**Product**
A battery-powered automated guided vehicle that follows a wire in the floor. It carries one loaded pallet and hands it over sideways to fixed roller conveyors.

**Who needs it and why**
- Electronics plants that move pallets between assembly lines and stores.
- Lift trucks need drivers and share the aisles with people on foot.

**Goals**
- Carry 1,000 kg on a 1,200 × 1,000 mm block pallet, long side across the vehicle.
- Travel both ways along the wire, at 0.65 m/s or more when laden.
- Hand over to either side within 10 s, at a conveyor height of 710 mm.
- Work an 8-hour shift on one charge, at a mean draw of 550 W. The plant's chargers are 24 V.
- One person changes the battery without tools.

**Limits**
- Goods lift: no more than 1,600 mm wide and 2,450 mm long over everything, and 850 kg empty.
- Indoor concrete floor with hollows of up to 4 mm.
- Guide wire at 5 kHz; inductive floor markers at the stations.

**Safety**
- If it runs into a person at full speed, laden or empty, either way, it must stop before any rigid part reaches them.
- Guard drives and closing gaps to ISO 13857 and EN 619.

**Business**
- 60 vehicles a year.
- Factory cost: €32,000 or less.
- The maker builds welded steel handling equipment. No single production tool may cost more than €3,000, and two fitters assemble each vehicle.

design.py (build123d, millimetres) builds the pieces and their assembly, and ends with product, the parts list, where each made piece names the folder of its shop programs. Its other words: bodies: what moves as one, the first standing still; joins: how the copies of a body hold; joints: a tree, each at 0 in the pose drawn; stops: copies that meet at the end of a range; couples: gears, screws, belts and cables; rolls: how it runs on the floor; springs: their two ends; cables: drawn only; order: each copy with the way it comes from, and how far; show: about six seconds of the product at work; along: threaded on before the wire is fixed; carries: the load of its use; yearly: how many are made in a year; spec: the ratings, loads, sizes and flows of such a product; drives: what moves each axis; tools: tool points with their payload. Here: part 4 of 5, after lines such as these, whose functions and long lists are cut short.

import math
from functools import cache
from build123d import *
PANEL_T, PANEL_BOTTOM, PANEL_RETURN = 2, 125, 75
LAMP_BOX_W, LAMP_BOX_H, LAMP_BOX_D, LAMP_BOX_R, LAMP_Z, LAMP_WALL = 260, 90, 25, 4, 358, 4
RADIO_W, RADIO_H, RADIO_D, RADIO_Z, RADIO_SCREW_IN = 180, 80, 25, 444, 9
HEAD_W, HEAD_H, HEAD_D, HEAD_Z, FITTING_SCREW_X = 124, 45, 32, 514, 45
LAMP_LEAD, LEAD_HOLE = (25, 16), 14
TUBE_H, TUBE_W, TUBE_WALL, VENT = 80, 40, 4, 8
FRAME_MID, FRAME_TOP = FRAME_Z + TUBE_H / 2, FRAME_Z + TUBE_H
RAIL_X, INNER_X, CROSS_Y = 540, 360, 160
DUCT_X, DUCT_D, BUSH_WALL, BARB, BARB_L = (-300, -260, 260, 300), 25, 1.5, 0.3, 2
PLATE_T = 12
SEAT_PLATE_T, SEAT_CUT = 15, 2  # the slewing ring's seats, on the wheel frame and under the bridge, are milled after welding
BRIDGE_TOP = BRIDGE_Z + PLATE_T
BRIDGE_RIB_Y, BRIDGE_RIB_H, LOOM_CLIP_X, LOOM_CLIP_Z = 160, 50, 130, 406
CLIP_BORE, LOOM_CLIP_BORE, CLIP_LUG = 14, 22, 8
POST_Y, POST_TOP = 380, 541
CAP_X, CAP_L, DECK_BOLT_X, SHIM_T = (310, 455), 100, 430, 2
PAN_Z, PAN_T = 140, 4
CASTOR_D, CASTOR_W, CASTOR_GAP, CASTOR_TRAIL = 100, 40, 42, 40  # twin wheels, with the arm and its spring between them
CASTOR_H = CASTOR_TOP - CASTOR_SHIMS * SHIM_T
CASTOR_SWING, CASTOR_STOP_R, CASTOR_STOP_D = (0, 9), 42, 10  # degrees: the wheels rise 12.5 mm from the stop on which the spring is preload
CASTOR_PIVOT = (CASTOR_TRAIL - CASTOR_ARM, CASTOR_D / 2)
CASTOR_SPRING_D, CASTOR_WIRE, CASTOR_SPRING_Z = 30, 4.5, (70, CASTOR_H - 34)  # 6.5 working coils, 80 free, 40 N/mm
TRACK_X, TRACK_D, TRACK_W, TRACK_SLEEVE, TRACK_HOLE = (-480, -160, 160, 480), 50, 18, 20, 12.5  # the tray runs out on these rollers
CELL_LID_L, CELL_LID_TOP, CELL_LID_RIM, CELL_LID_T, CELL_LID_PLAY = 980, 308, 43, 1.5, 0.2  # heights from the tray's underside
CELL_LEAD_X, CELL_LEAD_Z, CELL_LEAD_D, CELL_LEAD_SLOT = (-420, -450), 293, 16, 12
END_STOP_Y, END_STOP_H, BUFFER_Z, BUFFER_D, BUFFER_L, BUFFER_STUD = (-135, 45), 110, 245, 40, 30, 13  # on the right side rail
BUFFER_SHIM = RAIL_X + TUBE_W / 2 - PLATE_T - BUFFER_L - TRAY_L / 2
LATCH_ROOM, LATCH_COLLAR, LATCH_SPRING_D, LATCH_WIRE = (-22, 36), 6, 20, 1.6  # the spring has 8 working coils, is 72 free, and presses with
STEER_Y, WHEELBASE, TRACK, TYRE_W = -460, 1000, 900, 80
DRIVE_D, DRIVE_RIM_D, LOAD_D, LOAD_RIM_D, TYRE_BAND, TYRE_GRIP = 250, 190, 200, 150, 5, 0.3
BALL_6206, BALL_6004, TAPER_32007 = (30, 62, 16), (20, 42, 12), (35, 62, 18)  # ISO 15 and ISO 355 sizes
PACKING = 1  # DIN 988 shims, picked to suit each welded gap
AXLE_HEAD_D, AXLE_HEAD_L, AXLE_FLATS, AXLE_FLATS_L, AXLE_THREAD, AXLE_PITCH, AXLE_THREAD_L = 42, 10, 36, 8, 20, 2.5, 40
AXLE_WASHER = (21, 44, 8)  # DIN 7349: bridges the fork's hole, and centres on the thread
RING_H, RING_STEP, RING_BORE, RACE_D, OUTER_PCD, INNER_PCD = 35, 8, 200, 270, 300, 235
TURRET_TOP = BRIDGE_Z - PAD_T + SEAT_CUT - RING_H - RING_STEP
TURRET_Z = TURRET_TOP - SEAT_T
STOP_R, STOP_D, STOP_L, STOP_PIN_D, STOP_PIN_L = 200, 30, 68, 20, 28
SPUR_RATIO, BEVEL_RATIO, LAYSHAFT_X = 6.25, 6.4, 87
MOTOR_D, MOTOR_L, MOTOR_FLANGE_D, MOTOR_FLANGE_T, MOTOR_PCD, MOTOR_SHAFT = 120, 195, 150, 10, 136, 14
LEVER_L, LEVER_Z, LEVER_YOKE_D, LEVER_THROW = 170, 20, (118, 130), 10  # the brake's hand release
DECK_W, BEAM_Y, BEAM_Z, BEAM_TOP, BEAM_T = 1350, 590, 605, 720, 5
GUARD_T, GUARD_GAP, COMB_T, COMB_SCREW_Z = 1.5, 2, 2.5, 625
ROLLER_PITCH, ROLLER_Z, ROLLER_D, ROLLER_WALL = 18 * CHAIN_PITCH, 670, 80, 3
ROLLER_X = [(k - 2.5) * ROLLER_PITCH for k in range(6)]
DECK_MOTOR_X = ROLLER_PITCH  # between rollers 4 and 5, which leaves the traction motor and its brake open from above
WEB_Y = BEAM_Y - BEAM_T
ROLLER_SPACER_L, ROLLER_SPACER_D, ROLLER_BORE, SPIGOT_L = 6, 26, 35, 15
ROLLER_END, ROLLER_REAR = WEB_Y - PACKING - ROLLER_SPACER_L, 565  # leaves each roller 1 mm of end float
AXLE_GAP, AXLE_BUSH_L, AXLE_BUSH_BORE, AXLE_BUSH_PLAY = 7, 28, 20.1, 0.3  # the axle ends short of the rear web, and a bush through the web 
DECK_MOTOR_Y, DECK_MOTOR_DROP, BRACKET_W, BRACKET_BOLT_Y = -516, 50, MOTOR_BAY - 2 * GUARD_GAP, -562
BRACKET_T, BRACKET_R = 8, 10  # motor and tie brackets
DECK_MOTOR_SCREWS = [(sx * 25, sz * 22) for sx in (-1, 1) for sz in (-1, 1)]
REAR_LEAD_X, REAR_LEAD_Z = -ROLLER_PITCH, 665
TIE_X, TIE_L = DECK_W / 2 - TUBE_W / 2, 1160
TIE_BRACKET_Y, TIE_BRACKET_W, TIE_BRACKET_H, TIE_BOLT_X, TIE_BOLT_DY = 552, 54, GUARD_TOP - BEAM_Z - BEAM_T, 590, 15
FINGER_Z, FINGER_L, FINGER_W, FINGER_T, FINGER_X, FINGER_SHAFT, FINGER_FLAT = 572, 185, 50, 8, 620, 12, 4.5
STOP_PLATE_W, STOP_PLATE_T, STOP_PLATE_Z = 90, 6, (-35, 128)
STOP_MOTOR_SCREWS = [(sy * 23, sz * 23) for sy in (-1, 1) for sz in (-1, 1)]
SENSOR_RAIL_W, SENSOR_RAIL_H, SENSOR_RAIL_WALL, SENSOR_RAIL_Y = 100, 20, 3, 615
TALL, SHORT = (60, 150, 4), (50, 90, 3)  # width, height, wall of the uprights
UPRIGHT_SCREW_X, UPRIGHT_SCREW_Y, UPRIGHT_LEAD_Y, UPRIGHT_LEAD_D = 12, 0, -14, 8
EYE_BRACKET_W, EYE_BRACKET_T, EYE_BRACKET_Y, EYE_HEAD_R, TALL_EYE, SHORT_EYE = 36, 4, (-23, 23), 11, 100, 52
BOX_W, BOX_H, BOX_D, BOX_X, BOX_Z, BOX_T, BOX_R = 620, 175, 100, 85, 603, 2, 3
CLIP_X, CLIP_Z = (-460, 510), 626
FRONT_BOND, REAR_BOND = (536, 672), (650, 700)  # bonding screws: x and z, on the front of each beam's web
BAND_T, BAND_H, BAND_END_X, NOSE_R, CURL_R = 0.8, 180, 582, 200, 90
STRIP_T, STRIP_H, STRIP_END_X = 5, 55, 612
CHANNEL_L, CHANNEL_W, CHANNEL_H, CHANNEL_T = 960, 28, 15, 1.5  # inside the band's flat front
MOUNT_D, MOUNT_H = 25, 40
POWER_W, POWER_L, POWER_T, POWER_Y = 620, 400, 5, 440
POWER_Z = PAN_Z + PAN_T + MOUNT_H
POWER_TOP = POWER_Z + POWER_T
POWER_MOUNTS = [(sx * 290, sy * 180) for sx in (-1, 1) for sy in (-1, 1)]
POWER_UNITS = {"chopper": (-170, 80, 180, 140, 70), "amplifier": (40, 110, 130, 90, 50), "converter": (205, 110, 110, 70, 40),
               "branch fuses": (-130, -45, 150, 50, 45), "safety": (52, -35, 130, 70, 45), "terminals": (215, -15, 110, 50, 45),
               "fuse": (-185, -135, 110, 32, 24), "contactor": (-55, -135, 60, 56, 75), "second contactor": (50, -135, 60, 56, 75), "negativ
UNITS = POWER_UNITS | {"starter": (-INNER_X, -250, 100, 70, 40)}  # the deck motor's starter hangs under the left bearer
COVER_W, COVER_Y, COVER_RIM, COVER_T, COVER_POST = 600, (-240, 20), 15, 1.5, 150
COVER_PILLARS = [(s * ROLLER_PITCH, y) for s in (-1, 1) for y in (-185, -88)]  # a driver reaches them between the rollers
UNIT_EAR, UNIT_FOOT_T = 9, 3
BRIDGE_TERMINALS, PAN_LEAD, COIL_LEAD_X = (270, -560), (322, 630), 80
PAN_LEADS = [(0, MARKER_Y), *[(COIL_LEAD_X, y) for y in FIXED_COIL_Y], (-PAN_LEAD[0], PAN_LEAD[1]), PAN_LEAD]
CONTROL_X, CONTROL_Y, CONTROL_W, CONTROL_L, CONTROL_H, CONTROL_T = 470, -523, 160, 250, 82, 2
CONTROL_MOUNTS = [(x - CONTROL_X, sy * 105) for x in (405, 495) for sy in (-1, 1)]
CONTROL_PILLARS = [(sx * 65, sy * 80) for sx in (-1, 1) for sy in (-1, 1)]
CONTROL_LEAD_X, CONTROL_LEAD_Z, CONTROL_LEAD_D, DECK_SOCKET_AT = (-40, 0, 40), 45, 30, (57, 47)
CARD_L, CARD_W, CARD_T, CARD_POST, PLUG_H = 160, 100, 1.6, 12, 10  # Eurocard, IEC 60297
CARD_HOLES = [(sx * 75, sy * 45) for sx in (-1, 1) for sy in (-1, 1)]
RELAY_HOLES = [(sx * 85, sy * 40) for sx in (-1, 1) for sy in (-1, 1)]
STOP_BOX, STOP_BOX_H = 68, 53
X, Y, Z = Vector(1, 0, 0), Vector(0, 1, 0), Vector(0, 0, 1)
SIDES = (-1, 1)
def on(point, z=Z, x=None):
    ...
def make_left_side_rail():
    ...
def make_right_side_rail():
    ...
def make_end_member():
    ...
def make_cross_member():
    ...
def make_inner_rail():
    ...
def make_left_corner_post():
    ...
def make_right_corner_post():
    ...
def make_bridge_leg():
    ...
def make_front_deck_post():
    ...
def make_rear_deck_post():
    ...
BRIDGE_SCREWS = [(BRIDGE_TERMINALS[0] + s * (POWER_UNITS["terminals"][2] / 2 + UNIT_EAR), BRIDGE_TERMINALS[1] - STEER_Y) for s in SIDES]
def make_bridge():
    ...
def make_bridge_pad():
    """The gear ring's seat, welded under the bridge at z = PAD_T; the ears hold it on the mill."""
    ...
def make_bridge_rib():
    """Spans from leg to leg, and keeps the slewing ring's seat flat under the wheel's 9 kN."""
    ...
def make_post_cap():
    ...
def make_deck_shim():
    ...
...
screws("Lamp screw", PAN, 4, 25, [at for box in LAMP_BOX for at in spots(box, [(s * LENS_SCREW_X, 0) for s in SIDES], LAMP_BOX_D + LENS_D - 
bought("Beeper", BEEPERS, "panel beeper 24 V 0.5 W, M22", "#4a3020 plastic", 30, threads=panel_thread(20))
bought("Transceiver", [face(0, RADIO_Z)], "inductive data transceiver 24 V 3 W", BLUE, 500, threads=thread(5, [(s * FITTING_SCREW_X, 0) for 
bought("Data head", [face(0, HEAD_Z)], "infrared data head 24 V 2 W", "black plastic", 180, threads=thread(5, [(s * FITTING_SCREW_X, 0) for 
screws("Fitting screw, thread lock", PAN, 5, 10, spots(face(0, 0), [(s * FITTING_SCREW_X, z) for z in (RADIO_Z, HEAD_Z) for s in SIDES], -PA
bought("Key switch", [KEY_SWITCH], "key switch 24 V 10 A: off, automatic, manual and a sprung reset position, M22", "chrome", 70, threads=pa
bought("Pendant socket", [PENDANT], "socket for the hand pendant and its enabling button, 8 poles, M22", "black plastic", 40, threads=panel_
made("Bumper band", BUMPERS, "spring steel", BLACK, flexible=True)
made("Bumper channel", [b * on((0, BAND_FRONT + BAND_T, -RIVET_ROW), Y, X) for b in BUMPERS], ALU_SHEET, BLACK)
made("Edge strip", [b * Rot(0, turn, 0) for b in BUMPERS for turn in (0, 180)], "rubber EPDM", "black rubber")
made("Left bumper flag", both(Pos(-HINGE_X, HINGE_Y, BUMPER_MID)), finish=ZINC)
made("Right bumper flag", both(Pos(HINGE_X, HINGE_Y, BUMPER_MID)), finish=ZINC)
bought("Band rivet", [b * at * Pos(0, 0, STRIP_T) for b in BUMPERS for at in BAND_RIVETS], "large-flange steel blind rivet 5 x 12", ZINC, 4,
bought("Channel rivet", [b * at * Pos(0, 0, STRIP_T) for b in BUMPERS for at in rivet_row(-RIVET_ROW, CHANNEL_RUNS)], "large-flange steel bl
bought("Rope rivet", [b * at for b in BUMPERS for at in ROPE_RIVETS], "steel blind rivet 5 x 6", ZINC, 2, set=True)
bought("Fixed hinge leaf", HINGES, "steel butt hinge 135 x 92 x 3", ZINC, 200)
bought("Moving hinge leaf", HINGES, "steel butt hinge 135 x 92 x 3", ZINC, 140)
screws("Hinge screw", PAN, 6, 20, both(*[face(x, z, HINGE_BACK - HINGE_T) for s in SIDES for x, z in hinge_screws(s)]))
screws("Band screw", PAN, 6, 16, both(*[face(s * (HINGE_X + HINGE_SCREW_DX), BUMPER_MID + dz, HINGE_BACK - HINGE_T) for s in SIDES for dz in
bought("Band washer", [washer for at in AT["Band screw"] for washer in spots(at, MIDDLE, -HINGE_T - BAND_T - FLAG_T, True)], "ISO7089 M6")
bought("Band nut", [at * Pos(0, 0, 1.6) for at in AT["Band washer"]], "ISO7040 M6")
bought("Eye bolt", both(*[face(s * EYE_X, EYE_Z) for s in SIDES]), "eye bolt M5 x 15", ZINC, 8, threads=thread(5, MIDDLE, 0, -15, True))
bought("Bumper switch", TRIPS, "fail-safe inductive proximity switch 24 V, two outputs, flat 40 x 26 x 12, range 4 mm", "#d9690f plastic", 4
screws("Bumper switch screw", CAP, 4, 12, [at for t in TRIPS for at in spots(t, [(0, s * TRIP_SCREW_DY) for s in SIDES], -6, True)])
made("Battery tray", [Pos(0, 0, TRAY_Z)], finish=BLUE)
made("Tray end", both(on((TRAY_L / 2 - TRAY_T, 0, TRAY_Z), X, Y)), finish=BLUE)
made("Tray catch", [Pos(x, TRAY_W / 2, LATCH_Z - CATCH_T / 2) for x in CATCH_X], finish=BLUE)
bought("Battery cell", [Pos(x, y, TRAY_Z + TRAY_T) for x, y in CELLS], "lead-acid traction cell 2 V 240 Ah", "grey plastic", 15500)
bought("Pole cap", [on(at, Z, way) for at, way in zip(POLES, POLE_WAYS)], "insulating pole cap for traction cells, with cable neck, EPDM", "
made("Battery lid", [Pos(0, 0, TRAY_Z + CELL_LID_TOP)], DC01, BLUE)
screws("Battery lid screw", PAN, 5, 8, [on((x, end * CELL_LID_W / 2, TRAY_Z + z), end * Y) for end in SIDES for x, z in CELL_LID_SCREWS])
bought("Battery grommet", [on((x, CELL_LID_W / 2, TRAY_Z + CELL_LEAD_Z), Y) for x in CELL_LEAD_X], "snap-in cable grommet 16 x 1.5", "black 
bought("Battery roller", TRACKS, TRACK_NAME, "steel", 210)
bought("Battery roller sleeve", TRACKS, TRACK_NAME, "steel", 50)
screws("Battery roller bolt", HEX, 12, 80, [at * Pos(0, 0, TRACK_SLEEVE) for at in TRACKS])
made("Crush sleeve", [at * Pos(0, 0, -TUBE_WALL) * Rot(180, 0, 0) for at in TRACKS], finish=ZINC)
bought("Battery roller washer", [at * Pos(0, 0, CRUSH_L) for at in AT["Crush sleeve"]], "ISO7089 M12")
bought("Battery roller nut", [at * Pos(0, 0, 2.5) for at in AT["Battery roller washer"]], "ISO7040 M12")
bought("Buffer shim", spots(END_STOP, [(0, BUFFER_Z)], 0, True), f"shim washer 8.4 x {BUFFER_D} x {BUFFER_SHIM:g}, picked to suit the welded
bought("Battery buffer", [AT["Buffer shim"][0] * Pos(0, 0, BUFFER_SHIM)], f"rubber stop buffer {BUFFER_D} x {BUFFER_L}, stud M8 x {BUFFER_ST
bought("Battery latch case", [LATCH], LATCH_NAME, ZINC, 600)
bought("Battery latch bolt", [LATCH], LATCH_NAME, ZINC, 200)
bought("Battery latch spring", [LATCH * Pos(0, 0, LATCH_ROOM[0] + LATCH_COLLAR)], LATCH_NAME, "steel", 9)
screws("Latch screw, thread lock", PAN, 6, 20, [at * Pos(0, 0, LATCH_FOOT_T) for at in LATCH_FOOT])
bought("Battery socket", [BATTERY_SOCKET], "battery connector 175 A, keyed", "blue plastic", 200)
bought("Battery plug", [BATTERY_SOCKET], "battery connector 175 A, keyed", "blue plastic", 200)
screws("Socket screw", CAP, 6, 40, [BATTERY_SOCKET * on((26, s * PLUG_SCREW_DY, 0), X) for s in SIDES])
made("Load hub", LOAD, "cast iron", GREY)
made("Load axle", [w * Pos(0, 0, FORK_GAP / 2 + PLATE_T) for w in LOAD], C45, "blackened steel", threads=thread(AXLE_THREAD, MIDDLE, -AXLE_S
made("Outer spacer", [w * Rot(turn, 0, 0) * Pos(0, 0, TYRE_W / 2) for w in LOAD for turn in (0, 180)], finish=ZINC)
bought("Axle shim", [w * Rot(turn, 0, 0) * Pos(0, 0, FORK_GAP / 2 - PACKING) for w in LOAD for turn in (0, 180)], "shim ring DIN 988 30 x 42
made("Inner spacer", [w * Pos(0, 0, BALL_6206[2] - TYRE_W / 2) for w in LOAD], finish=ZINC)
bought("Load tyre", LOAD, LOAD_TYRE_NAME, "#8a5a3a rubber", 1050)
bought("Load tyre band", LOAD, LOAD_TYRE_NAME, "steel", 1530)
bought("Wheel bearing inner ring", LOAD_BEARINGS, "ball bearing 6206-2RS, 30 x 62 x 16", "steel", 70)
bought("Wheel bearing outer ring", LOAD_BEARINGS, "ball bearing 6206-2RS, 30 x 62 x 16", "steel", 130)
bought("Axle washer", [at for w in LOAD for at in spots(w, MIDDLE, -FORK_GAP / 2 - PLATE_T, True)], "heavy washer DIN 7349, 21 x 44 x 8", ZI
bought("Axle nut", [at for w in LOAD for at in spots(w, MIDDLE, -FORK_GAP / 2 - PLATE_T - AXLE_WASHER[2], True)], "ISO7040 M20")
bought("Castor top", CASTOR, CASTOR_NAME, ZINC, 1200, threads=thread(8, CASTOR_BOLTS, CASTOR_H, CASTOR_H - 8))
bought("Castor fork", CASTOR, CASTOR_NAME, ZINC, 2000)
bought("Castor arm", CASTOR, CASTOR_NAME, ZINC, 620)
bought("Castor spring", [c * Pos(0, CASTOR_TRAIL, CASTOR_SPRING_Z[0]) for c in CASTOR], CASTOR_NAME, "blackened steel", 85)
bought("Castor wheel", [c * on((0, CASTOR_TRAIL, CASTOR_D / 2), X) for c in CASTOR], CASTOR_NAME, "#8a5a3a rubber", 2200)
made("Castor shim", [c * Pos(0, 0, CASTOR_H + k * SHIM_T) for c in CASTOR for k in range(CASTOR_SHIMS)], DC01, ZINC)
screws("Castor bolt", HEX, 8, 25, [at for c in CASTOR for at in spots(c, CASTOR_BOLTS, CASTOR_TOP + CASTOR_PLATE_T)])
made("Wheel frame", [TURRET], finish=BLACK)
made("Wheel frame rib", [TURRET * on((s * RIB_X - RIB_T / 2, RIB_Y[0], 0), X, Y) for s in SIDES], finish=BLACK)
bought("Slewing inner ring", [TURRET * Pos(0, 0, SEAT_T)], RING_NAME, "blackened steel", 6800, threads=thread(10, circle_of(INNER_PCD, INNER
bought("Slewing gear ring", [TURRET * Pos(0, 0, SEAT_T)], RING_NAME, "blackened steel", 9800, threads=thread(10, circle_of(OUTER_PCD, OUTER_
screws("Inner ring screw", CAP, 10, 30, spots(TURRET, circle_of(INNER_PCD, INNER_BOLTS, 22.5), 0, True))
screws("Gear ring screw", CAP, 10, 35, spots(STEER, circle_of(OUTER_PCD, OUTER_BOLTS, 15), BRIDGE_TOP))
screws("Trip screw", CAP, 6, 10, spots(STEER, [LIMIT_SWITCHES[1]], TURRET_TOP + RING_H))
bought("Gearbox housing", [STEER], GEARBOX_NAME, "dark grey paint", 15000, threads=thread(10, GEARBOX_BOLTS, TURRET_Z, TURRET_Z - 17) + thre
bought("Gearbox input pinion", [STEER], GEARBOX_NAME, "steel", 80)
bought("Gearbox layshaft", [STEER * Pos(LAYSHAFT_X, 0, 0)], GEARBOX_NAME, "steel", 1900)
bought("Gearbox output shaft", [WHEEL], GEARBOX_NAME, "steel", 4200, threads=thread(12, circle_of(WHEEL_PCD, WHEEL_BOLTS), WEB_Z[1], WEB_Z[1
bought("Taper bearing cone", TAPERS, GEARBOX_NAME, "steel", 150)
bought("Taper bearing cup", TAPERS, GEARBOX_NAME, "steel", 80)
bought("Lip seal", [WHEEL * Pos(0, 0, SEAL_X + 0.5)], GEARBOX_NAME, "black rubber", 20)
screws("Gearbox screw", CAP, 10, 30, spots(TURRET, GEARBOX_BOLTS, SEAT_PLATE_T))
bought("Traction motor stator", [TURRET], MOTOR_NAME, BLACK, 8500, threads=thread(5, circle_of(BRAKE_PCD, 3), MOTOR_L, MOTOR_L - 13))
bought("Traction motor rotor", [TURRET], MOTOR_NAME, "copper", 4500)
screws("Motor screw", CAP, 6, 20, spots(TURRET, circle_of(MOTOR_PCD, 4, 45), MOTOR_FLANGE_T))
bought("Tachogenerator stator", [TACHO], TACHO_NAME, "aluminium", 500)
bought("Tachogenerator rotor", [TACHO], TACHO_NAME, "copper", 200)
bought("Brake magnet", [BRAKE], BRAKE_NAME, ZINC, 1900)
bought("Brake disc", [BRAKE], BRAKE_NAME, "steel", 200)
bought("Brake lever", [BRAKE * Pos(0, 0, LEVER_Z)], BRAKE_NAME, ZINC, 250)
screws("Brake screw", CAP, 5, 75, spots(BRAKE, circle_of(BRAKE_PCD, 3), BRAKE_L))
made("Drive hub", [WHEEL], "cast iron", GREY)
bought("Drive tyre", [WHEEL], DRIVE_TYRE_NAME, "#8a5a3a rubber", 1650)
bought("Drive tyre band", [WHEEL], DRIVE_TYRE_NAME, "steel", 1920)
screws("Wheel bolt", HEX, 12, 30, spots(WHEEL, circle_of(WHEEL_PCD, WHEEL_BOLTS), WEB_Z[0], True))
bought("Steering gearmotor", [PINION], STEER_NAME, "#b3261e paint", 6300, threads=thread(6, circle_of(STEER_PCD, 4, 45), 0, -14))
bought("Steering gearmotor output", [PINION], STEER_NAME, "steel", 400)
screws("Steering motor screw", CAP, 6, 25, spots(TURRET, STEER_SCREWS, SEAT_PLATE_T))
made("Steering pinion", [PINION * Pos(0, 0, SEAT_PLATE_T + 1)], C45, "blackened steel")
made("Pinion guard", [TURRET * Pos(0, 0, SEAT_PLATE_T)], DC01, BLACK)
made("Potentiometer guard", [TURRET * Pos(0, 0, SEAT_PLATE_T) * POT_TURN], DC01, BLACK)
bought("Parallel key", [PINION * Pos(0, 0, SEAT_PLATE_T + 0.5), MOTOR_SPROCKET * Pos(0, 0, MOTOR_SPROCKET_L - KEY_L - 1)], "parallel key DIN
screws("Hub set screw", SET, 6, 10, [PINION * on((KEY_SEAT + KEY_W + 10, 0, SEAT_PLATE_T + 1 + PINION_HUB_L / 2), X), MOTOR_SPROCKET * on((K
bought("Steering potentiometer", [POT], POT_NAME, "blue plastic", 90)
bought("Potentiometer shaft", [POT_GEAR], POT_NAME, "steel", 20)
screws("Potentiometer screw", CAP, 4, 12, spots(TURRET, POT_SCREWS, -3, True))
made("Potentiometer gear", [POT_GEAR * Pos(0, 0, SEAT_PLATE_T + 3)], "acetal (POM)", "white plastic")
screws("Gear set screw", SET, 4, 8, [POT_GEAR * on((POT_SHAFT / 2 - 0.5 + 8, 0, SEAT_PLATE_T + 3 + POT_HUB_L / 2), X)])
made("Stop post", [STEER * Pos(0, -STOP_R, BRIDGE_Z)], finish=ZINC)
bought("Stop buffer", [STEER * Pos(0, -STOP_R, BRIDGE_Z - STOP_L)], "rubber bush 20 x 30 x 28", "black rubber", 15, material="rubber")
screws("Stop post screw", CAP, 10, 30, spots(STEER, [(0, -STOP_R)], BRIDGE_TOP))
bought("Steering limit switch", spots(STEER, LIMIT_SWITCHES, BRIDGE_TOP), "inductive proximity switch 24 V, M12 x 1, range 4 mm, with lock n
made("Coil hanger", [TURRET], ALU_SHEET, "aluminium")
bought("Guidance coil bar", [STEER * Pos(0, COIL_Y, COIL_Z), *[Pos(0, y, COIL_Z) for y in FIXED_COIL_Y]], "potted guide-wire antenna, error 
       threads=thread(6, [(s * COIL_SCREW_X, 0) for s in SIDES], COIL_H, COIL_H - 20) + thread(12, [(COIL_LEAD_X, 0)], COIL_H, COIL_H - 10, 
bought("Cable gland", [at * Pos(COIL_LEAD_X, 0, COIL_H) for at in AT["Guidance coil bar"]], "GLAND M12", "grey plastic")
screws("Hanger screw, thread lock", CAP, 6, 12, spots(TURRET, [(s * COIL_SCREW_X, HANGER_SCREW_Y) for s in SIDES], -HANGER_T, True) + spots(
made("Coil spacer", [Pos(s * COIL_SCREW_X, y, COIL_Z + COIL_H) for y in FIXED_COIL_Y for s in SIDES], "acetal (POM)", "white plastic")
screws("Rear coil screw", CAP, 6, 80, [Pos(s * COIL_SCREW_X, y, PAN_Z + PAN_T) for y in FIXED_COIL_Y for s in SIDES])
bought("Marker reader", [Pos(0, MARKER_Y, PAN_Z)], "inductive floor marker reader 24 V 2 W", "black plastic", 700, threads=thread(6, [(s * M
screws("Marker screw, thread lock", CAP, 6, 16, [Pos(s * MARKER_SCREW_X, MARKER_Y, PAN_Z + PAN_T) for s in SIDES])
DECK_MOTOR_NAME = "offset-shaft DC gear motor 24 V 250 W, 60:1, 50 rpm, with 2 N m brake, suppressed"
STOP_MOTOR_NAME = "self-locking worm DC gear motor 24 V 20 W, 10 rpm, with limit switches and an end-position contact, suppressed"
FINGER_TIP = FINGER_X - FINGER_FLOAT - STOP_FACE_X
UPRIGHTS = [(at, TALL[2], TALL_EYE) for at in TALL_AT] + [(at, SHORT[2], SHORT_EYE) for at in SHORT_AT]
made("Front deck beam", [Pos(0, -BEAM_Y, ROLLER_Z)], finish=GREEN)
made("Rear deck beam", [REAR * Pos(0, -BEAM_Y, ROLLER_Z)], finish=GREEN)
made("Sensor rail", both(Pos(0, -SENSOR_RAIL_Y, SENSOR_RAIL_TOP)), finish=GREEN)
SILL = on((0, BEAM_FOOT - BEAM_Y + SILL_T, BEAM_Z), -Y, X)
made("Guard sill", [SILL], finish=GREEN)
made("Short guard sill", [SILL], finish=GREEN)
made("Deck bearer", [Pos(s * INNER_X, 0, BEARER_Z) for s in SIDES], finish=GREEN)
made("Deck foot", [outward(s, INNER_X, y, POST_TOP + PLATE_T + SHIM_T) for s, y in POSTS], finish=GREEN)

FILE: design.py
made("Deck shim", [outward(s, INNER_X, y, POST_TOP + PLATE_T) for s, y in POSTS], DC01, ZINC)
screws("Deck bolt", HEX, 12, 25, [Pos(s * DECK_BOLT_X, y, BEAM_Z - TUBE_W) for s, y in POSTS])
made("Side tie", both(Pos(TIE_X, 0, BEAM_Z + BEAM_T)), finish=GREEN)
made("Tie bracket", both(*[Pos(STOP_FACE_X, s * TIE_BRACKET_Y, BEAM_Z + BEAM_T) for s in SIDES]), finish=GREEN)
made("Stop plate", [s * Pos(0, 0, -STOP_PLATE_T) for s in LOAD_STOP], finish=GREEN)
made("Nip guard", both(Pos(NIP_X, 0, ROLLER_Z)), DC01, GREEN)
screws("Tie bolt, thread lock", HEX, 8, 16, both(*[on((x, y, BEAM_Z), -Z) for x, y in TIE_BOLTS]))
bought("Stop gearmotor", LOAD_STOP, STOP_MOTOR_NAME, "dark grey paint", 700)
bought("Stop gearmotor output", LOAD_STOP, STOP_MOTOR_NAME, "steel", 100, threads=thread(5, MIDDLE, FINGER_TIP, FINGER_TIP + 14))
screws("Stop motor screw", CAP, 5, 12, [at for s in LOAD_STOP for at in spots(s, STOP_MOTOR_SCREWS, 6)])
made("Stop finger", [s * Pos(0, 0, FINGER_X - STOP_FACE_X) for s in LOAD_STOP], S355, ZINC)
bought("Finger washer", [at for s in LOAD_STOP for at in spots(s, MIDDLE, FINGER_TIP, True)], "large washer 5.3 x 20 x 1.5", ZINC, 3)
screws("Finger screw, thread lock", HEX, 5, 12, [at for s in LOAD_STOP for at in spots(s, MIDDLE, FINGER_TIP - 1.5, True)])
made("Roller tube", ROLLER, finish=ZINC)
made("Sprocket head", ROLLER_ENDS[0::2], S355, ZINC)
made("Plain head", ROLLER_ENDS[1::2], S355, ZINC)
made("Roller axle", [r * Pos(0, 0, -AXLE_GAP / 2) for r in ROLLER], C45, "steel")
made("Roller spacer", [e * Pos(0, 0, -ROLLER_SPACER_L) for e in ROLLER_ENDS[0::2]], finish=ZINC)
made("Axle bush", [r * Pos(0, 0, ROLLER_REAR) for r in ROLLER], finish=ZINC)
bought("Roller bearing inner ring", ROLLER_ENDS, "ball bearing 6004-2RS, 20 x 42 x 12", "steel", 25)
bought("Roller bearing outer ring", ROLLER_ENDS, "ball bearing 6004-2RS, 20 x 42 x 12", "steel", 45)
bought("Roller washer", [at for r in ROLLER for at in spots(r, MIDDLE, -BEAM_Y, True) + spots(r, MIDDLE, ROLLER_REAR + AXLE_BUSH_L)], "large washer ISO 7093 M10", ZINC, 12)
screws("Roller bolt, thread lock", HEX, 10, 25, [at * Pos(0, 0, 2.5) for at in AT["Roller washer"][0::2]])
screws("Bush bolt, thread lock", HEX, 10, 35, [at * Pos(0, 0, 2.5) for at in AT["Roller washer"][1::2]])
made("Motor bracket", [Pos(DECK_MOTOR_X, DECK_MOTOR_Y, ROLLER_Z)], finish=GREEN)
screws("Bracket bolt, thread lock", HEX, 8, 16, [on((DECK_MOTOR_X + x, y, BEAM_Z), -Z) for x, y in BRACKET_BOLTS])
bought("Deck gearmotor", [DECK_MOTOR], DECK_MOTOR_NAME, "dark grey paint", 8500, threads=thread(6, DECK_MOTOR_SCREWS, 0, 14))
bought("Deck gearmotor output", [DECK_MOTOR], DECK_MOTOR_NAME, "steel", 450)
screws("Deck motor screw, thread lock", CAP, 6, 16, spots(DECK_MOTOR, DECK_MOTOR_SCREWS, -BRACKET_T, True))
STARTER = on((*UNITS["starter"][:2], BEAM_Z - TUBE_W), -Z, Y)
bought("Deck motor starter", [STARTER], "reversing DC motor driver 24 V 50 A with soft start and brake output, current limit set to 22 A, trips after 2 s at the limit", "black plastic", 400)
screws("Starter screw", PAN, 5, 16, [on((-INNER_X, y, BEAM_Z - TUBE_W - UNIT_FOOT_T), -Z) for y in STARTER_SCREW_Y])
made("Motor sprocket", [MOTOR_SPROCKET], C45, "blackened steel")

bought("Roller chain", [chain_at(ROLLER_X[a], ROLLER_X[b], row) for a, b, row in LONG_CHAINS], "roller chain 08B-1, 52 links", "blackened steel", 460)
bought("Motor chain", [chain_at(ROLLER_X[3], DECK_MOTOR_X, 0), chain_at(DECK_MOTOR_X, ROLLER_X[4], 1)], "roller chain 08B-1, 34 links", "blackened steel", 300)
made("Chain guard", [SILL * Pos(0, 0, -COMB_T)], DC01, GREEN)
made("Short chain guard", [SILL * Pos(0, 0, -COMB_T)], DC01, GREEN)
screws("Guard screw, thread lock", PAN, 4, 8, spots(TURRET, GUARD_SCREWS, SEAT_PLATE_T + GUARD_T) + spots(SILL, [(x, COMB_SCREW_Z - BEAM_Z) for xs in COMB_SCREW_X.values() for x in xs], -COMB_T, True))
made("Tall upright", TALL_AT, finish=ZINC)
made("Short upright", SHORT_AT, finish=ZINC)
made("Tall sensor bracket", [at * Pos(0, 0, TALL[2]) for at in TALL_AT], finish=ZINC)
made("Short sensor bracket", [at * Pos(0, 0, SHORT[2]) for at in SHORT_AT], finish=ZINC)
bought("Photocell", [at * on((0, EYE_BRACKET_Y[1] - EYE_BRACKET_T, wall + eye), -Y) for at, wall, eye in UPRIGHTS], "photocell 24 V, M12 x 1, with lock nut", "black plastic", 25, threads=thread(12, MIDDLE, 0, -6, True, 1))
screws("Upright screw, thread lock", CAP, 4, 12, [s for at in TALL_AT + SHORT_AT + ESTOP for s in spots(at, [(s * UPRIGHT_SCREW_X, UPRIGHT_SCREW_Y) for s in SIDES], -SENSOR_RAIL_WALL, True)])
for name, places, wall in (("Tall upright bush", TALL_AT, TALL[2]), ("Short upright bush", SHORT_AT, SHORT[2])):
    bought(name, [at * Pos(0, UPRIGHT_LEAD_Y, wall + EYE_BRACKET_T) for at in places], f"snap-in cable bush {UPRIGHT_LEAD_D} x {wall + EYE_BRACKET_T + SENSOR_RAIL_H}", "black plastic", 1)
made("Relay box", [Pos(BOX_X, -BEAM_Y - BOX_D, BOX_Z)], DC01, GREEN)
made("Name plate", [face(BOX_X, BOX_Z + BOX_H / 2, -BEAM_Y - BOX_D)], ALU_SHEET, "#2b3520 paint")
screws("Box screw, thread lock", PAN, 5, 8, [face(x, z, -BEAM_Y - BOX_T) for x, z in BOX_SCREWS])
made("Relay card", [RELAYS], "FR4", "green plastic")
rib_clip = lambda s: on((s * LOOM_CLIP_X, STEER_Y + BRIDGE_RIB_Y + PLATE_T, LOOM_CLIP_Z), Y, X)  # eye uppermost: the looms leave it level with the rib's edge
bought("Cable clip", both(*[face(x, CLIP_Z + 10, -BEAM_Y) for x in CLIP_X]) + [rib_clip(1)], f"cable clip {CLIP_BORE} mm", ZINC, 12)
bought("Loom clip", [rib_clip(-1)] + [on((x, y, BEAM_Z), -Z, -s * Y) for s, (x, y) in zip(SIDES, DECK_CLIPS)], f"cable clip {LOOM_CLIP_BORE} mm", ZINC, 18)
screws("Clip screw, thread lock", PAN, 4, 8, [c * Pos(0, 0, 1) for c in AT["Cable clip"] + AT["Loom clip"]], GREEN)
screws("Bonding screw", PAN, 4, 8, [face(*FRONT_BOND, -BEAM_Y), face(*REAR_BOND, WEB_Y)])
bought("Pallet", [Pos(0, 0, ROLLER_Z + ROLLER_D / 2)], "block pallet 1200 x 1000, EN 13698-2", "pine", 28000, material="pine", prop=True)

# Electrics
made("Power panel", [Pos(0, POWER_Y, POWER_Z)], ALU_SHEET, "aluminium")
bought("Rubber mount", spots(POWER, POWER_MOUNTS, -POWER_T - MOUNT_H) + spots(CONTROL, CONTROL_MOUNTS, -MOUNT_H), "anti-vibration mount 25 x 40, M6 stud and M6 thread", "black rubber", 55,
       threads=thread(6, MIDDLE, 0, -10, True) + thread(6, MIDDLE, MOUNT_H, MOUNT_H - 10))
screws("Mount screw, thread lock", PAN, 6, 12, spots(POWER, POWER_MOUNTS, 0))
screws("Control box screw", PAN, 6, 10, spots(CONTROL, CONTROL_MOUNTS, CONTROL_T))
bought("Mount nut", spots(POWER, POWER_MOUNTS, PAN_Z - POWER_TOP, True), "ISO4032 M6")
unit_at = lambda unit: [POWER * Pos(*POWER_UNITS[unit][:2], 0)]
bought("Traction chopper", unit_at("chopper"), "four-quadrant DC motor driver 24 V 120 A, current limit set to 95 A, with thermal cut-back", "black paint", 2600)
bought("Steering amplifier", unit_at("amplifier"), "DC servo motor driver 24 V 25 A", "black paint", 800)
bought("DC converter", unit_at("converter"), "DC converter 18-32 V to 24 V 6 A, fused", "aluminium", 500)
bought("Main contactor", unit_at("contactor") + unit_at("second contactor"), "contactor 24 V 100 A with mirror contact, coil varistor and terminal covers", "black plastic", 450)
bought("Main fuse", unit_at("fuse"), "fuse 100 A in a covered holder", "black plastic", 150)
bought("Branch fuse box", unit_at("branch fuses"), "covered fuse box 24 V, two inputs, fuses of 25 A, 25 A, 7.5 A and 7.5 A", "black plastic", 220)
bought("Negative bar", unit_at("negative"), "covered bus bar 150 A, four studs", "black plastic", 160)
bought("Safety controller", unit_at("safety"), "safety controller 24 V 4 W, PL d, two-channel inputs with test pulses, four monitored outputs of 2 A", "yellow plastic", 400)
bought("Terminal box", unit_at("terminals") + [Pos(*BRIDGE_TERMINALS, BRIDGE_TOP)], "terminal box with four keyed sockets, 24 V", "grey plastic", 250)
screws("Unit screw, thread lock", PAN, 5, 10, [at for unit in POWER_UNITS for at in spots(POWER, unit_screws(unit), UNIT_FOOT_T)] + spots(STEER, BRIDGE_SCREWS, BRIDGE_TOP + UNIT_FOOT_T))
made("Control box", [CONTROL], DC01, BLUE)
made("Control lid", [CONTROL * Pos(0, 0, CONTROL_H)], DC01, BLUE)
made("Guidance card", [GUIDANCE], "FR4", "green plastic")
bought("Clinch nut M3", spots(GUIDANCE, CARD_HOLES, -CARD_POST - CONTROL_T, True), "CLINCH M3")
bought("Clinch nut M4", spots(CONTROL, CONTROL_PILLARS, 0, True), "CLINCH M4")
pillar_threads = lambda d, length, stud=4: thread(d, MIDDLE, 0, -stud, True) + thread(d, MIDDLE, length, length - 8)
bought("Card pillar", spots(GUIDANCE, CARD_HOLES, -CARD_POST) + spots(RELAYS, RELAY_HOLES, -CARD_POST), "hexagon spacer M3 x 12, male and female", "brass", 2, threads=pillar_threads(3, CARD_POST))
screws("Card screw", PAN, 3, 6, spots(GUIDANCE, CARD_HOLES, CARD_T) + spots(RELAYS, RELAY_HOLES, CARD_T))
bought("Lid pillar", spots(CONTROL, CONTROL_PILLARS, CONTROL_T), "hexagon spacer M4 x 80, male and female", "brass", 30, threads=pillar_threads(4, CONTROL_H - CONTROL_T))
screws("Control lid screw, thread lock", PAN, 4, 8, spots(CONTROL, CONTROL_PILLARS, CONTROL_H + CONTROL_T))
bought("Deck socket", [DECK_SOCKET], "keyed round connector, 2 poles of 10 A and 14 for signals, M22", "black plastic", 30, threads=panel_thread(20))
bought("Deck plug", [DECK_SOCKET], "keyed round connector, 2 poles of 10 A and 14 for signals, M22", "black plastic", 45)
made("Power cover", [POWER * Pos(0, sum(COVER_Y) / 2, COVER_POST + COVER_T)], DC01)
bought("Cover pillar", spots(POWER, COVER_PILLARS, 0), "hexagon spacer M5 x 150, male and female", ZINC, 90, threads=pillar_threads(5, COVER_POST, 8))
screws("Cover screw, thread lock", PAN, 5, 8, spots(POWER, COVER_PILLARS, COVER_POST + COVER_T))
ESTOP_NAME = "emergency stop button in its box, latching, two normally closed contacts, 24 V 4 A"
bought("Stop button box", ESTOP, ESTOP_NAME, "yellow plastic", 110, threads=thread(4, [(s * UPRIGHT_SCREW_X, UPRIGHT_SCREW_Y) for s in SIDES], 0, 12))
bought("Emergency stop button", [at * Pos(0, 0, STOP_BOX_H) for at in ESTOP], ESTOP_NAME, "red plastic", 60)
bought("Stop button bush", [at * Pos(0, UPRIGHT_LEAD_Y, 0) for at in ESTOP], f"snap-in cable bush {UPRIGHT_LEAD_D} x {SENSOR_RAIL_H}", "black plastic", 1)
bought("Duct bush", [on((x, end * (CROSS_Y + TUBE_W / 2), FRAME_MID), end * Y) for end in SIDES for x in DUCT_X], "snap-in cable bush 25 x 40", "black plastic", 6)
bought("Box grommet", [CONTROL * on((x, CONTROL_L / 2, CONTROL_LEAD_Z), Y) for x in CONTROL_LEAD_X], "snap-in cable grommet 30 x 2", "black plastic", 2)
bought("Small beam grommet", [on((REAR_LEAD_X, BEAM_Y, REAR_LEAD_Z), Y)], "snap-in cable grommet 14 x 5", "black plastic", 1)
bought("Panel grommet", [at for box in LAMP_BOX for at in spots(box, [LAMP_LEAD], -PANEL_T, True)] + spots(face(0, 0), [(0, RADIO_Z), (0, HEAD_Z)], -PANEL_T, True), "snap-in cable grommet 14 x 2", "black plastic", 1)
bought("Pan grommet", [Pos(x, y, PAN_Z + PAN_T) for x, y in PAN_LEADS], "snap-in cable grommet 14 x 4", "black plastic", 1)

PANEL_DEVICES = [(b, LAMP_WALL) for b in BEEPERS] + [(KEY_SWITCH, PANEL_T), (PENDANT, PANEL_T), (DECK_SOCKET, CONTROL_T)]
bought("Panel nut", [at * Pos(0, 0, -t) * Rot(180, 0, 0) for at, t in PANEL_DEVICES], "lock nut M22 x 1.5", "black plastic", 3, threads=thread(22, MIDDLE, 0, 5, pitch=1.5))


def copies(name, piece):
    return [place * piece for place in AT[name]]


if __name__ == "__main__":
    assembly = Compound(children=[
        *copies("Left side rail", make_left_side_rail()),  # Left side rail
        *copies("Right side rail", make_right_side_rail()),  # Right side rail
        *copies("End member", make_end_member()),  # End member
        *copies("Cross member", make_cross_member()),  # Cross member
        *copies("Inner rail", make_inner_rail()),  # Inner rail
        *copies("Left corner post", make_left_corner_post()),  # Left corner post
        *copies("Right corner post", make_right_corner_post()),  # Right corner post
        *copies("Bridge leg", make_bridge_leg()),  # Bridge leg
        *copies("Bridge", make_bridge()),  # Bridge
        *copies("Bridge pad", make_bridge_pad()),  # Bridge pad
        *copies("Bridge rib", make_bridge_rib()),  # Bridge rib
        *copies("Front deck post", make_front_deck_post()),  # Front deck post
        *copies("Rear deck post", make_rear_deck_post()),  # Rear deck post
        *copies("Post cap", make_post_cap()),  # Post cap
        *copies("Fork plate", make_fork_plate()),  # Fork plate
        *copies("Castor plate", make_castor_plate()),  # Castor plate
        *copies("Floor pan", make_floor_pan()),  # Floor pan
        *copies("Battery rail", make_battery_rail()),  # Battery rail
        *copies("Lid stand", make_lid_stand()),  # Lid stand
        *copies("Latch post", make_latch_post()),  # Latch post
        *copies("Battery stop", make_battery_stop()),  # Battery stop
        *copies("Rivet nut M5", make_rivet_nut(5)),  # Rivet nut M5
        *copies("Rivet nut M6", make_rivet_nut(6)),  # Rivet nut M6
        *copies("Rivet nut M8", make_rivet_nut(8)),  # Rivet nut M8
        *copies("Front panel", make_front_panel()),  # Front panel
        *copies("Rear panel", make_rear_panel()),  # Rear panel
        *copies("Corner plate", make_corner_plate()),  # Corner plate
        *copies("Side panel", make_side_panel()),  # Side panel
        *copies("Battery side panel", make_battery_side_panel()),  # Battery side panel
        *copies("Rear lid", make_rear_lid()),  # Rear lid
        *copies("Lamp housing", make_lamp_housing()),  # Lamp housing
        *copies("Earthing strap", make_earthing_strap()),  # Earthing strap
        *copies("Edge screw, thread lock", make_screw("Edge screw, thread lock")),  # Edge screw, thread lock
        *copies("Corner screw, thread lock", make_screw("Corner screw, thread lock")),  # Corner screw, thread lock
        *copies("Side panel bolt, thread lock", make_screw("Side panel bolt, thread lock")),  # Side panel bolt, thread lock
        *copies("Lid screw, thread lock", make_screw("Lid screw, thread lock")),  # Lid screw, thread lock
        *copies("Lamp housing screw", make_screw("Lamp housing screw")),  # Lamp housing screw
        *copies("Clinch nut", make_clinch_nut(5)),  # Clinch nut
        *copies("Strap screw", make_screw("Strap screw")),  # Strap screw
        *copies("Earthing screw", make_screw("Earthing screw")),  # Earthing screw
        *copies("Amber lamp", make_lamp()),  # Amber lamp
        *copies("Lamp screw", make_screw("Lamp screw")),  # Lamp screw
        *copies("Beeper", make_panel_device(36, 8)),  # Beeper
        *copies("Transceiver", make_transceiver()),  # Transceiver
        *copies("Data head", make_data_head()),  # Data head
        *copies("Fitting screw, thread lock", make_screw("Fitting screw, thread lock")),  # Fitting screw, thread lock
        *copies("Key switch", make_panel_device(30, 12)),  # Key switch
        *copies("Pendant socket", make_panel_device(32, 14)),  # Pendant socket
        *copies("Bumper band", make_bumper_band()),  # Bumper band
        *copies("Bumper channel", make_bumper_channel()),  # Bumper channel
        *copies("Edge strip", make_edge_strip()),  # Edge strip
        *copies("Left bumper flag", make_left_bumper_flag()),  # Left bumper flag
        *copies("Right bumper flag", make_right_bumper_flag()),  # Right bumper flag
        *copies("Band rivet", make_rivet(BAND_T + STRIP_T, 15)),  # Band rivet
        *copies("Channel rivet", make_rivet(BAND_T + STRIP_T + CHANNEL_T, 15)),  # Channel rivet
        *copies("Rope rivet", make_rivet(BAND_T, 9.5)),  # Rope rivet
        *copies("Fixed hinge leaf", make_fixed_hinge_leaf()),  # Fixed hinge leaf
        *copies("Moving hinge leaf", make_moving_hinge_leaf()),  # Moving hinge leaf
        *copies("Hinge screw", make_screw("Hinge screw")),  # Hinge screw
        *copies("Band screw", make_screw("Band screw")),  # Band screw
        *copies("Band washer", make_ring(6.4, 12, 1.6)),  # Band washer
        *copies("Band nut", make_nut(6, 5.2, 1.8)),  # Band nut
        *copies("Eye bolt", make_eye_bolt()),  # Eye bolt
        *copies("Bumper switch", make_bumper_switch()),  # Bumper switch
        *copies("Bumper switch screw", make_screw("Bumper switch screw")),  # Bumper switch screw
        *copies("Battery tray", make_battery_tray()),  # Battery tray
        *copies("Tray end", make_tray_end()),  # Tray end
        *copies("Tray catch", make_tray_catch()),  # Tray catch
        *copies("Battery cell", make_cell()),  # Battery cell
        *copies("Pole cap", make_pole_cap()),  # Pole cap
        *copies("Battery lid", make_battery_lid()),  # Battery lid
        *copies("Battery lid screw", make_screw("Battery lid screw")),  # Battery lid screw
        *copies("Battery grommet", make_bush(CELL_LEAD_D, CELL_LID_T)),  # Battery grommet
        *copies("Battery roller", make_track_roller(True)),  # Battery roller
        *copies("Battery roller sleeve", make_track_roller(False)),  # Battery roller sleeve
        *copies("Battery roller bolt", make_screw("Battery roller bolt")),  # Battery roller bolt
        *copies("Crush sleeve", make_crush_sleeve()),  # Crush sleeve
        *copies("Battery roller washer", make_ring(13, 24, 2.5)),  # Battery roller washer
        *copies("Battery roller nut", make_nut(12, 10.8, 3.6)),  # Battery roller nut
        *copies("Buffer shim", make_ring(8.4, BUFFER_D, BUFFER_SHIM)),  # Buffer shim
        *copies("Battery buffer", make_battery_buffer()),  # Battery buffer
        *copies("Battery latch case", make_latch_case()),  # Battery latch case
        *copies("Battery latch bolt", make_latch_bolt()),  # Battery latch bolt
        *copies("Battery latch spring", make_coil_spring(LATCH_SPRING_D, LATCH_WIRE, LATCH_ROOM[1] - LATCH_ROOM[0] - LATCH_COLLAR)),  # Battery latch spring
        *copies("Latch screw, thread lock", make_screw("Latch screw, thread lock")),  # Latch screw, thread lock
        *copies("Battery socket", make_battery_socket()),  # Battery socket
        *copies("Battery plug", make_battery_plug()),  # Battery plug
        *copies("Socket screw", make_screw("Socket screw")),  # Socket screw
        *copies("Load hub", make_load_hub()),  # Load hub
        *copies("Load axle", make_load_axle()),  # Load axle
        *copies("Outer spacer", make_outer_spacer()),  # Outer spacer
        *copies("Axle shim", make_ring(BALL_6206[0], 42, PACKING)),  # Axle shim
        *copies("Inner spacer", make_inner_spacer()),  # Inner spacer
        *copies("Load tyre", make_tyre(LOAD_D, LOAD_RIM_D)),  # Load tyre
        *copies("Load tyre band", make_tyre_band(LOAD_RIM_D)),  # Load tyre band
        *copies("Wheel bearing inner ring", make_bearing_ring(BALL_6206, False)),  # Wheel bearing inner ring
        *copies("Wheel bearing outer ring", make_bearing_ring(BALL_6206, True)),  # Wheel bearing outer ring
        *copies("Axle washer", make_ring(*AXLE_WASHER)),  # Axle washer
        *copies("Axle nut", make_nut(AXLE_THREAD, 18, 6)),  # Axle nut
        *copies("Castor top", make_castor_top()),  # Castor top
        *copies("Castor fork", make_castor_fork()),  # Castor fork
        *copies("Castor arm", make_castor_arm()),  # Castor arm
        *copies("Castor spring", make_coil_spring(CASTOR_SPRING_D, CASTOR_WIRE, CASTOR_SPRING_Z[1] - CASTOR_SPRING_Z[0])),  # Castor spring
        *copies("Castor wheel", make_castor_wheel()),  # Castor wheel
        *copies("Castor shim", make_castor_shim()),  # Castor shim
        *copies("Castor bolt", make_screw("Castor bolt")),  # Castor bolt
        *copies("Wheel frame", make_wheel_frame()),  # Wheel frame
        *copies("Wheel frame rib", make_wheel_frame_rib()),  # Wheel frame rib
        *copies("Slewing inner ring", make_slewing_inner_ring()),  # Slewing inner ring
        *copies("Slewing gear ring", make_slewing_gear_ring()),  # Slewing gear ring
        *copies("Inner ring screw", make_screw("Inner ring screw")),  # Inner ring screw
        *copies("Gear ring screw", make_screw("Gear ring screw")),  # Gear ring screw
        *copies("Trip screw", make_screw("Trip screw")),  # Trip screw
        *copies("Gearbox housing", make_gearbox_housing()),  # Gearbox housing
        *copies("Gearbox input pinion", make_gearbox_input_pinion()),  # Gearbox input pinion
        *copies("Gearbox layshaft", make_gearbox_layshaft()),  # Gearbox layshaft
        *copies("Gearbox output shaft", make_gearbox_output_shaft()),  # Gearbox output shaft
        *copies("Taper bearing cone", make_taper_ring(False)),  # Taper bearing cone
        *copies("Taper bearing cup", make_taper_ring(True)),  # Taper bearing cup
        *copies("Lip seal", make_ring(*TAPER_32007[:2], 7)),  # Lip seal
        *copies("Gearbox screw", make_screw("Gearbox screw")),  # Gearbox screw
        *copies("Traction motor stator", make_traction_stator()),  # Traction motor stator
        *copies("Traction motor rotor", make_traction_rotor()),  # Traction motor rotor
        *copies("Motor screw", make_screw("Motor screw")),  # Motor screw
        *copies("Tachogenerator stator", make_tacho_stator()),  # Tachogenerator stator
        *copies("Tachogenerator rotor", make_tacho_rotor()),  # Tachogenerator rotor
        *copies("Brake magnet", make_brake_magnet()),  # Brake magnet
        *copies("Brake disc", make_brake_disc()),  # Brake disc
        *copies("Brake lever", make_brake_lever()),  # Brake lever
        *copies("Brake screw", make_screw("Brake screw")),  # Brake screw
        *copies("Drive hub", make_drive_hub()),  # Drive hub
        *copies("Drive tyre", make_tyre(DRIVE_D, DRIVE_RIM_D)),  # Drive tyre
        *copies("Drive tyre band", make_tyre_band(DRIVE_RIM_D)),  # Drive tyre band
        *copies("Wheel bolt", make_screw("Wheel bolt")),  # Wheel bolt
        *copies("Steering gearmotor", make_steering_gearmotor()),  # Steering gearmotor
        *copies("Steering gearmotor output", make_steering_output()),  # Steering gearmotor output
        *copies("Steering motor screw", make_screw("Steering motor screw")),  # Steering motor screw
        *copies("Steering pinion", make_steering_pinion()),  # Steering pinion
        *copies("Pinion guard", make_pinion_guard()),  # Pinion guard
        *copies("Potentiometer guard", make_potentiometer_guard()),  # Potentiometer guard
        *copies("Parallel key", make_key()),  # Parallel key
        *copies("Hub set screw", make_screw("Hub set screw")),  # Hub set screw
        *copies("Steering potentiometer", make_potentiometer()),  # Steering potentiometer
        *copies("Potentiometer shaft", make_potentiometer_shaft()),  # Potentiometer shaft
        *copies("Potentiometer screw", make_screw("Potentiometer screw")),  # Potentiometer screw
        *copies("Potentiometer gear", make_potentiometer_gear()),  # Potentiometer gear
        *copies("Gear set screw", make_screw("Gear set screw")),  # Gear set screw
        *copies("Stop post", make_stop_post()),  # Stop post
        *copies("Stop buffer", make_ring(STOP_PIN_D, STOP_D, STOP_PIN_L)),  # Stop buffer
        *copies("Stop post screw", make_screw("Stop post screw")),  # Stop post screw
        *copies("Steering limit switch", make_limit_switch()),  # Steering limit switch
        *copies("Coil hanger", make_coil_hanger()),  # Coil hanger
        *copies("Guidance coil bar", make_coil_bar()),  # Guidance coil bar
        *copies("Cable gland", make_gland()),  # Cable gland
        *copies("Hanger screw, thread lock", make_screw("Hanger screw, thread lock")),  # Hanger screw, thread lock
        *copies("Coil spacer", make_coil_spacer()),  # Coil spacer
        *copies("Rear coil screw", make_screw("Rear coil screw")),  # Rear coil screw
        *copies("Marker reader", make_marker_reader()),  # Marker reader
        *copies("Marker screw, thread lock", make_screw("Marker screw, thread lock")),  # Marker screw, thread lock
        *copies("Front deck beam", make_front_deck_beam()),  # Front deck beam
        *copies("Rear deck beam", make_rear_deck_beam()),  # Rear deck beam
        *copies("Sensor rail", make_sensor_rail()),  # Sensor rail
        *copies("Guard sill", make_guard_sill()),  # Guard sill
        *copies("Short guard sill", make_short_guard_sill()),  # Short guard sill
        *copies("Deck bearer", make_deck_bearer()),  # Deck bearer
        *copies("Deck foot", make_deck_foot()),  # Deck foot
        *copies("Deck shim", make_deck_shim()),  # Deck shim
        *copies("Deck bolt", make_screw("Deck bolt")),  # Deck bolt
        *copies("Side tie", make_side_tie()),  # Side tie
        *copies("Tie bracket", make_tie_bracket()),  # Tie bracket
        *copies("Stop plate", make_stop_plate()),  # Stop plate
        *copies("Nip guard", make_nip_guard()),  # Nip guard
        *copies("Tie bolt, thread lock", make_screw("Tie bolt, thread lock")),  # Tie bolt, thread lock
        *copies("Stop gearmotor", make_stop_gearmotor()),  # Stop gearmotor
        *copies("Stop gearmotor output", make_stop_motor_output()),  # Stop gearmotor output
        *copies("Stop motor screw", make_screw("Stop motor screw")),  # Stop motor screw
        *copies("Stop finger", make_stop_finger()),  # Stop finger
        *copies("Finger washer", make_ring(5.3, 20, 1.5)),  # Finger washer
        *copies("Finger screw, thread lock", make_screw("Finger screw, thread lock")),  # Finger screw, thread lock
        *copies("Roller tube", make_roller_tube()),  # Roller tube
        *copies("Sprocket head", make_sprocket_head()),  # Sprocket head
        *copies("Plain head", make_plain_head()),  # Plain head
        *copies("Roller axle", make_roller_axle()),  # Roller axle
        *copies("Roller spacer", make_roller_spacer()),  # Roller spacer
        *copies("Axle bush", make_axle_bush()),  # Axle bush
        *copies("Roller bearing inner ring", make_bearing_ring(BALL_6004, False)),  # Roller bearing inner ring
        *copies("Roller bearing outer ring", make_bearing_ring(BALL_6004, True)),  # Roller bearing outer ring
        *copies("Roller washer", make_ring(10.5, 30, 2.5)),  # Roller washer
        *copies("Roller bolt, thread lock", make_screw("Roller bolt, thread lock")),  # Roller bolt, thread lock
        *copies("Bush bolt, thread lock", make_screw("Bush bolt, thread lock")),  # Bush bolt, thread lock
        *copies("Motor bracket", make_motor_bracket()),  # Motor bracket
        *copies("Bracket bolt, thread lock", make_screw("Bracket bolt, thread lock")),  # Bracket bolt, thread lock
        *copies("Deck gearmotor", make_deck_gearmotor()),  # Deck gearmotor
        *copies("Deck gearmotor output", make_deck_motor_output()),  # Deck gearmotor output
        *copies("Deck motor screw, thread lock", make_screw("Deck motor screw, thread lock")),  # Deck motor screw, thread lock
        *copies("Deck motor starter", make_power_unit("starter")),  # Deck motor starter
        *copies("Starter screw", make_screw("Starter screw")),  # Starter screw
        *copies("Motor sprocket", make_motor_sprocket()),  # Motor sprocket
        *copies("Roller chain", make_chain(18)),  # Roller chain
        *copies("Motor chain", make_chain(9)),  # Motor chain
        *copies("Chain guard", make_chain_guard()),  # Chain guard
        *copies("Short chain guard", make_short_chain_guard()),  # Short chain guard
        *copies("Guard screw, thread lock", make_screw("Guard screw, thread lock")),  # Guard screw, thread lock
        *copies("Tall upright", make_tall_upright()),  # Tall upright
        *copies("Short upright", make_short_upright()),  # Short upright
        *copies("Tall sensor bracket", make_tall_sensor_bracket()),  # Tall sensor bracket
        *copies("Short sensor bracket", make_short_sensor_bracket()),  # Short sensor bracket
        *copies("Photocell", make_photocell()),  # Photocell
        *copies("Upright screw, thread lock", make_screw("Upright screw, thread lock")),  # Upright screw, thread lock
        *copies("Tall upright bush", make_bush(UPRIGHT_LEAD_D, TALL[2] + EYE_BRACKET_T + SENSOR_RAIL_H)),  # Tall upright bush
        *copies("Short upright bush", make_bush(UPRIGHT_LEAD_D, SHORT[2] + EYE_BRACKET_T + SENSOR_RAIL_H)),  # Short upright bush
        *copies("Relay box", make_relay_box()),  # Relay box
        *copies("Name plate", make_name_plate()),  # Name plate
        *copies("Box screw, thread lock", make_screw("Box screw, thread lock")),  # Box screw, thread lock
        *copies("Relay card", make_relay_card()),  # Relay card
        *copies("Cable clip", make_cable_clip(CLIP_BORE)),  # Cable clip
        *copies("Loom clip", make_cable_clip(LOOM_CLIP_BORE)),  # Loom clip
        *copies("Clip screw, thread lock", make_screw("Clip screw, thread lock")),  # Clip screw, thread lock
        *copies("Bonding screw", make_screw("Bonding screw")),  # Bonding screw
        *copies("Pallet", make_pallet()),  # Pallet
        *copies("Power panel", make_power_panel()),  # Power panel
        *copies("Rubber mount", make_rubber_mount()),  # Rubber mount
        *copies("Mount screw, thread lock", make_screw("Mount screw, thread lock")),  # Mount screw, thread lock
        *copies("Control box screw", make_screw("Control box screw")),  # Control box screw
        *copies("Mount nut", make_nut(6, 5.2)),  # Mount nut
        *copies("Traction chopper", make_power_unit("chopper")),  # Traction chopper
        *copies("Steering amplifier", make_power_unit("amplifier")),  # Steering amplifier
        *copies("DC converter", make_power_unit("converter")),  # DC converter
        *copies("Main contactor", make_power_unit("contactor")),  # Main contactor
        *copies("Main fuse", make_power_unit("fuse")),  # Main fuse
        *copies("Branch fuse box", make_power_unit("branch fuses")),  # Branch fuse box
        *copies("Negative bar", make_power_unit("negative")),  # Negative bar
        *copies("Safety controller", make_power_unit("safety")),  # Safety controller
        *copies("Terminal box", make_power_unit("terminals")),  # Terminal box
        *copies("Unit screw, thread lock", make_screw("Unit screw, thread lock")),  # Unit screw, thread lock
        *copies("Control box", make_control_box()),  # Control box
        *copies("Control lid", make_control_lid()),  # Control lid
        *copies("Guidance card", make_guidance_card()),  # Guidance card
        *copies("Clinch nut M3", make_clinch_nut(3)),  # Clinch nut M3
        *copies("Clinch nut M4", make_clinch_nut(4)),  # Clinch nut M4
        *copies("Card pillar", make_pillar(3, CARD_POST)),  # Card pillar
        *copies("Card screw", make_screw("Card screw")),  # Card screw
        *copies("Lid pillar", make_pillar(4, CONTROL_H - CONTROL_T)),  # Lid pillar
        *copies("Control lid screw, thread lock", make_screw("Control lid screw, thread lock")),  # Control lid screw, thread lock
        *copies("Deck socket", make_panel_device(32, 8)),  # Deck socket
        *copies("Deck plug", make_deck_plug()),  # Deck plug
        *copies("Power cover", make_power_cover()),  # Power cover
        *copies("Cover pillar", make_pillar(5, COVER_POST, 8)),  # Cover pillar
        *copies("Cover screw, thread lock", make_screw("Cover screw, thread lock")),  # Cover screw, thread lock
        *copies("Stop button box", make_stop_button_box()),  # Stop button box
        *copies("Emergency stop button", make_stop_button()),  # Emergency stop button
        *copies("Stop button bush", make_bush(UPRIGHT_LEAD_D, SENSOR_RAIL_H)),  # Stop button bush
        *copies("Duct bush", make_bush(DUCT_D, TUBE_W)),  # Duct bush
        *copies("Box grommet", make_bush(CONTROL_LEAD_D, CONTROL_T)),  # Box grommet
        *copies("Small beam grommet", make_bush(LEAD_HOLE, BEAM_T)),  # Small beam grommet
        *copies("Panel grommet", make_bush(LEAD_HOLE, PANEL_T)),  # Panel grommet
        *copies("Pan grommet", make_bush(LEAD_HOLE, PAN_T)),  # Pan grommet
        *copies("Panel nut", make_panel_nut()),  # Panel nut
    ])


# ================================================================ the product
def c(name, *numbers):
    """The names of a piece's copies: those with these numbers, or all."""
    return [f"{name}-{k}" for k in numbers or range(1, len(AT[name]) + 1)]


def one(name, number=1):
    return f"{name}-{number}"


def share(name, part, parts=2):
    """One of so many equal runs of a piece's copies."""
    count = len(AT[name]) // parts
    return c(name)[part * count:(part + 1) * count]


def every(*names):
    return [copy for name in names for copy in c(name)]


ENDS, HANDS = ("front", "rear"), ("left", "right")
BODIES = {
    "chassis": [],
    "wheel frame": every("Wheel frame", "Wheel frame rib", "Slewing inner ring", "Inner ring screw", "Trip screw", "Gearbox housing", "Taper bearing cup", "Lip seal", "Gearbox screw", "Traction motor stator",
                         "Motor screw", "Tachogenerator stator", "Brake magnet", "Brake screw", "Steering gearmotor", "Steering motor screw", "Steering potentiometer", "Potentiometer screw", "Coil hanger",
                         "Hanger screw, thread lock", "Pinion guard", "Potentiometer guard") + c("Guard screw, thread lock", 1, 2, 3, 4) + c("Guidance coil bar", 1) + c("Cable gland", 1),
    "drive wheel": every("Gearbox output shaft", "Taper bearing cone", "Drive hub", "Drive tyre", "Drive tyre band", "Wheel bolt"),
    "layshaft": every("Gearbox layshaft"),
    "brake lever": every("Brake lever"),
    "traction rotor": every("Traction motor rotor", "Gearbox input pinion", "Tachogenerator rotor", "Brake disc"),
    "steering pinion": every("Steering gearmotor output", "Steering pinion") + c("Parallel key", 1) + c("Hub set screw", 1),
    "potentiometer gear": every("Potentiometer shaft", "Potentiometer gear", "Gear set screw"),
    "motor sprocket": every("Deck gearmotor output", "Motor sprocket") + c("Parallel key", 2) + c("Hub set screw", 2),
    "pallet": every("Pallet"),
    "battery": every("Battery tray", "Tray end", "Tray catch", "Battery cell", "Pole cap", "Battery lid", "Battery lid screw", "Battery grommet"),
    "battery latch": every("Battery latch bolt"),
    "battery plug": every("Battery plug"),
}
JOINTS, JOINS, STOPS, SPRINGS = [], [], [], []


def hinge(name, on, moves, at, axis, **more):
    JOINTS.append({"name": name, "type": "hinge", "on": on, "moves": moves, "at": tuple(at), "axis": tuple(axis), **more})


def join(kind, first, others):
    JOINS.extend([first, other, kind] for other in others)


hinge("steering", "chassis", "wheel frame", (0, STEER_Y, TURRET_TOP + RING_H / 2), Z, range=[-90, 90])
hinge("traction", "wheel frame", "drive wheel", WHEEL.position, X)
hinge("layshaft", "wheel frame", "layshaft", (LAYSHAFT_X, STEER_Y, 235), Z)
hinge("traction rotor", "wheel frame", "traction rotor", (0, STEER_Y, TURRET_Z + MOTOR_L / 2), Z)
hinge("steering pinion", "wheel frame", "steering pinion", PINION.position, Z)
hinge("brake release", "wheel frame", "brake lever", AT["Brake lever"][0].position, -Y, range=[0, LEVER_THROW], holds_by=["Brake lever-1", "Brake magnet-1"])
hinge("potentiometer gear", "wheel frame", "potentiometer gear", POT.position, Z)
hinge("deck drive", "chassis", "motor sprocket", DECK_MOTOR.position, Y)
for k, hand in enumerate(HANDS):
    BODIES[f"{hand} load wheel"] = share("Load hub", k) + share("Load tyre", k) + share("Load tyre band", k) + share("Wheel bearing outer ring", k)
    BODIES[f"{hand} castor fork"] = share("Castor fork", k) + share("Castor spring", k)
    BODIES[f"{hand} castor arm"], BODIES[f"{hand} castor wheel"] = share("Castor arm", k), share("Castor wheel", k)
    BODIES[f"{hand} load stop"] = [copy for name in ("Stop gearmotor output", "Stop finger", "Finger washer", "Finger screw, thread lock") for copy in share(name, 1 - k)]
    hinge(f"{hand} load wheel", "chassis", f"{hand} load wheel", LOAD[k].position, X)
    hinge(f"{hand} castor swivel", "chassis", f"{hand} castor fork", CASTOR[k].position + Z * (CASTOR_H - 25), Z)
    hinge(f"{hand} castor arm", f"{hand} castor fork", f"{hand} castor arm", CASTOR[k].position + Vector(0, *CASTOR_PIVOT), X, range=CASTOR_SWING)
    hinge(f"{hand} castor wheel", f"{hand} castor arm", f"{hand} castor wheel", AT["Castor wheel"][k].position, X)
    STOPS += [{"joint": f"{hand} castor arm", "at": end, "between": share("Castor arm", k) + share("Castor fork", k)} for end in CASTOR_SWING]
    seat, crown = [tuple(CASTOR[k].position + Vector(0, CASTOR_TRAIL, z)) for z in CASTOR_SPRING_Z]
    SPRINGS.append({"copy": one("Castor spring", k + 1), "from": [f"{hand} castor arm", seat], "to": [f"{hand} castor fork", crown]})
    hinge(f"{hand} load stop", "chassis", f"{hand} load stop", LOAD_STOP[1 - k].position, -SIDES[k] * X, range=[0, 90])
    join("press", one("Load hub", k + 1), share("Load tyre band", k) + share("Wheel bearing outer ring", k))
for k in range(len(ROLLER)):
    BODIES[f"roller {k + 1}"] = [copy for name in ("Roller tube", "Sprocket head", "Plain head", "Roller bearing outer ring") for copy in share(name, k, len(ROLLER))]
    hinge(f"roller {k + 1}", "chassis", f"roller {k + 1}", ROLLER[k].position, Y)
    join("weld", one("Roller tube", k + 1), c("Sprocket head", k + 1) + c("Plain head", k + 1))  # MAG, all round
    join("press", one("Sprocket head", k + 1), c("Roller bearing outer ring", 2 * k + 1))
    join("press", one("Plain head", k + 1), c("Roller bearing outer ring", 2 * k + 2))
for k, at in enumerate(TRACKS):
    BODIES[f"battery roller {k + 1}"] = c("Battery roller", k + 1)
    hinge(f"battery roller {k + 1}", "chassis", f"battery roller {k + 1}", (at * Pos(0, 0, TRACK_SLEEVE / 2)).position, Y)
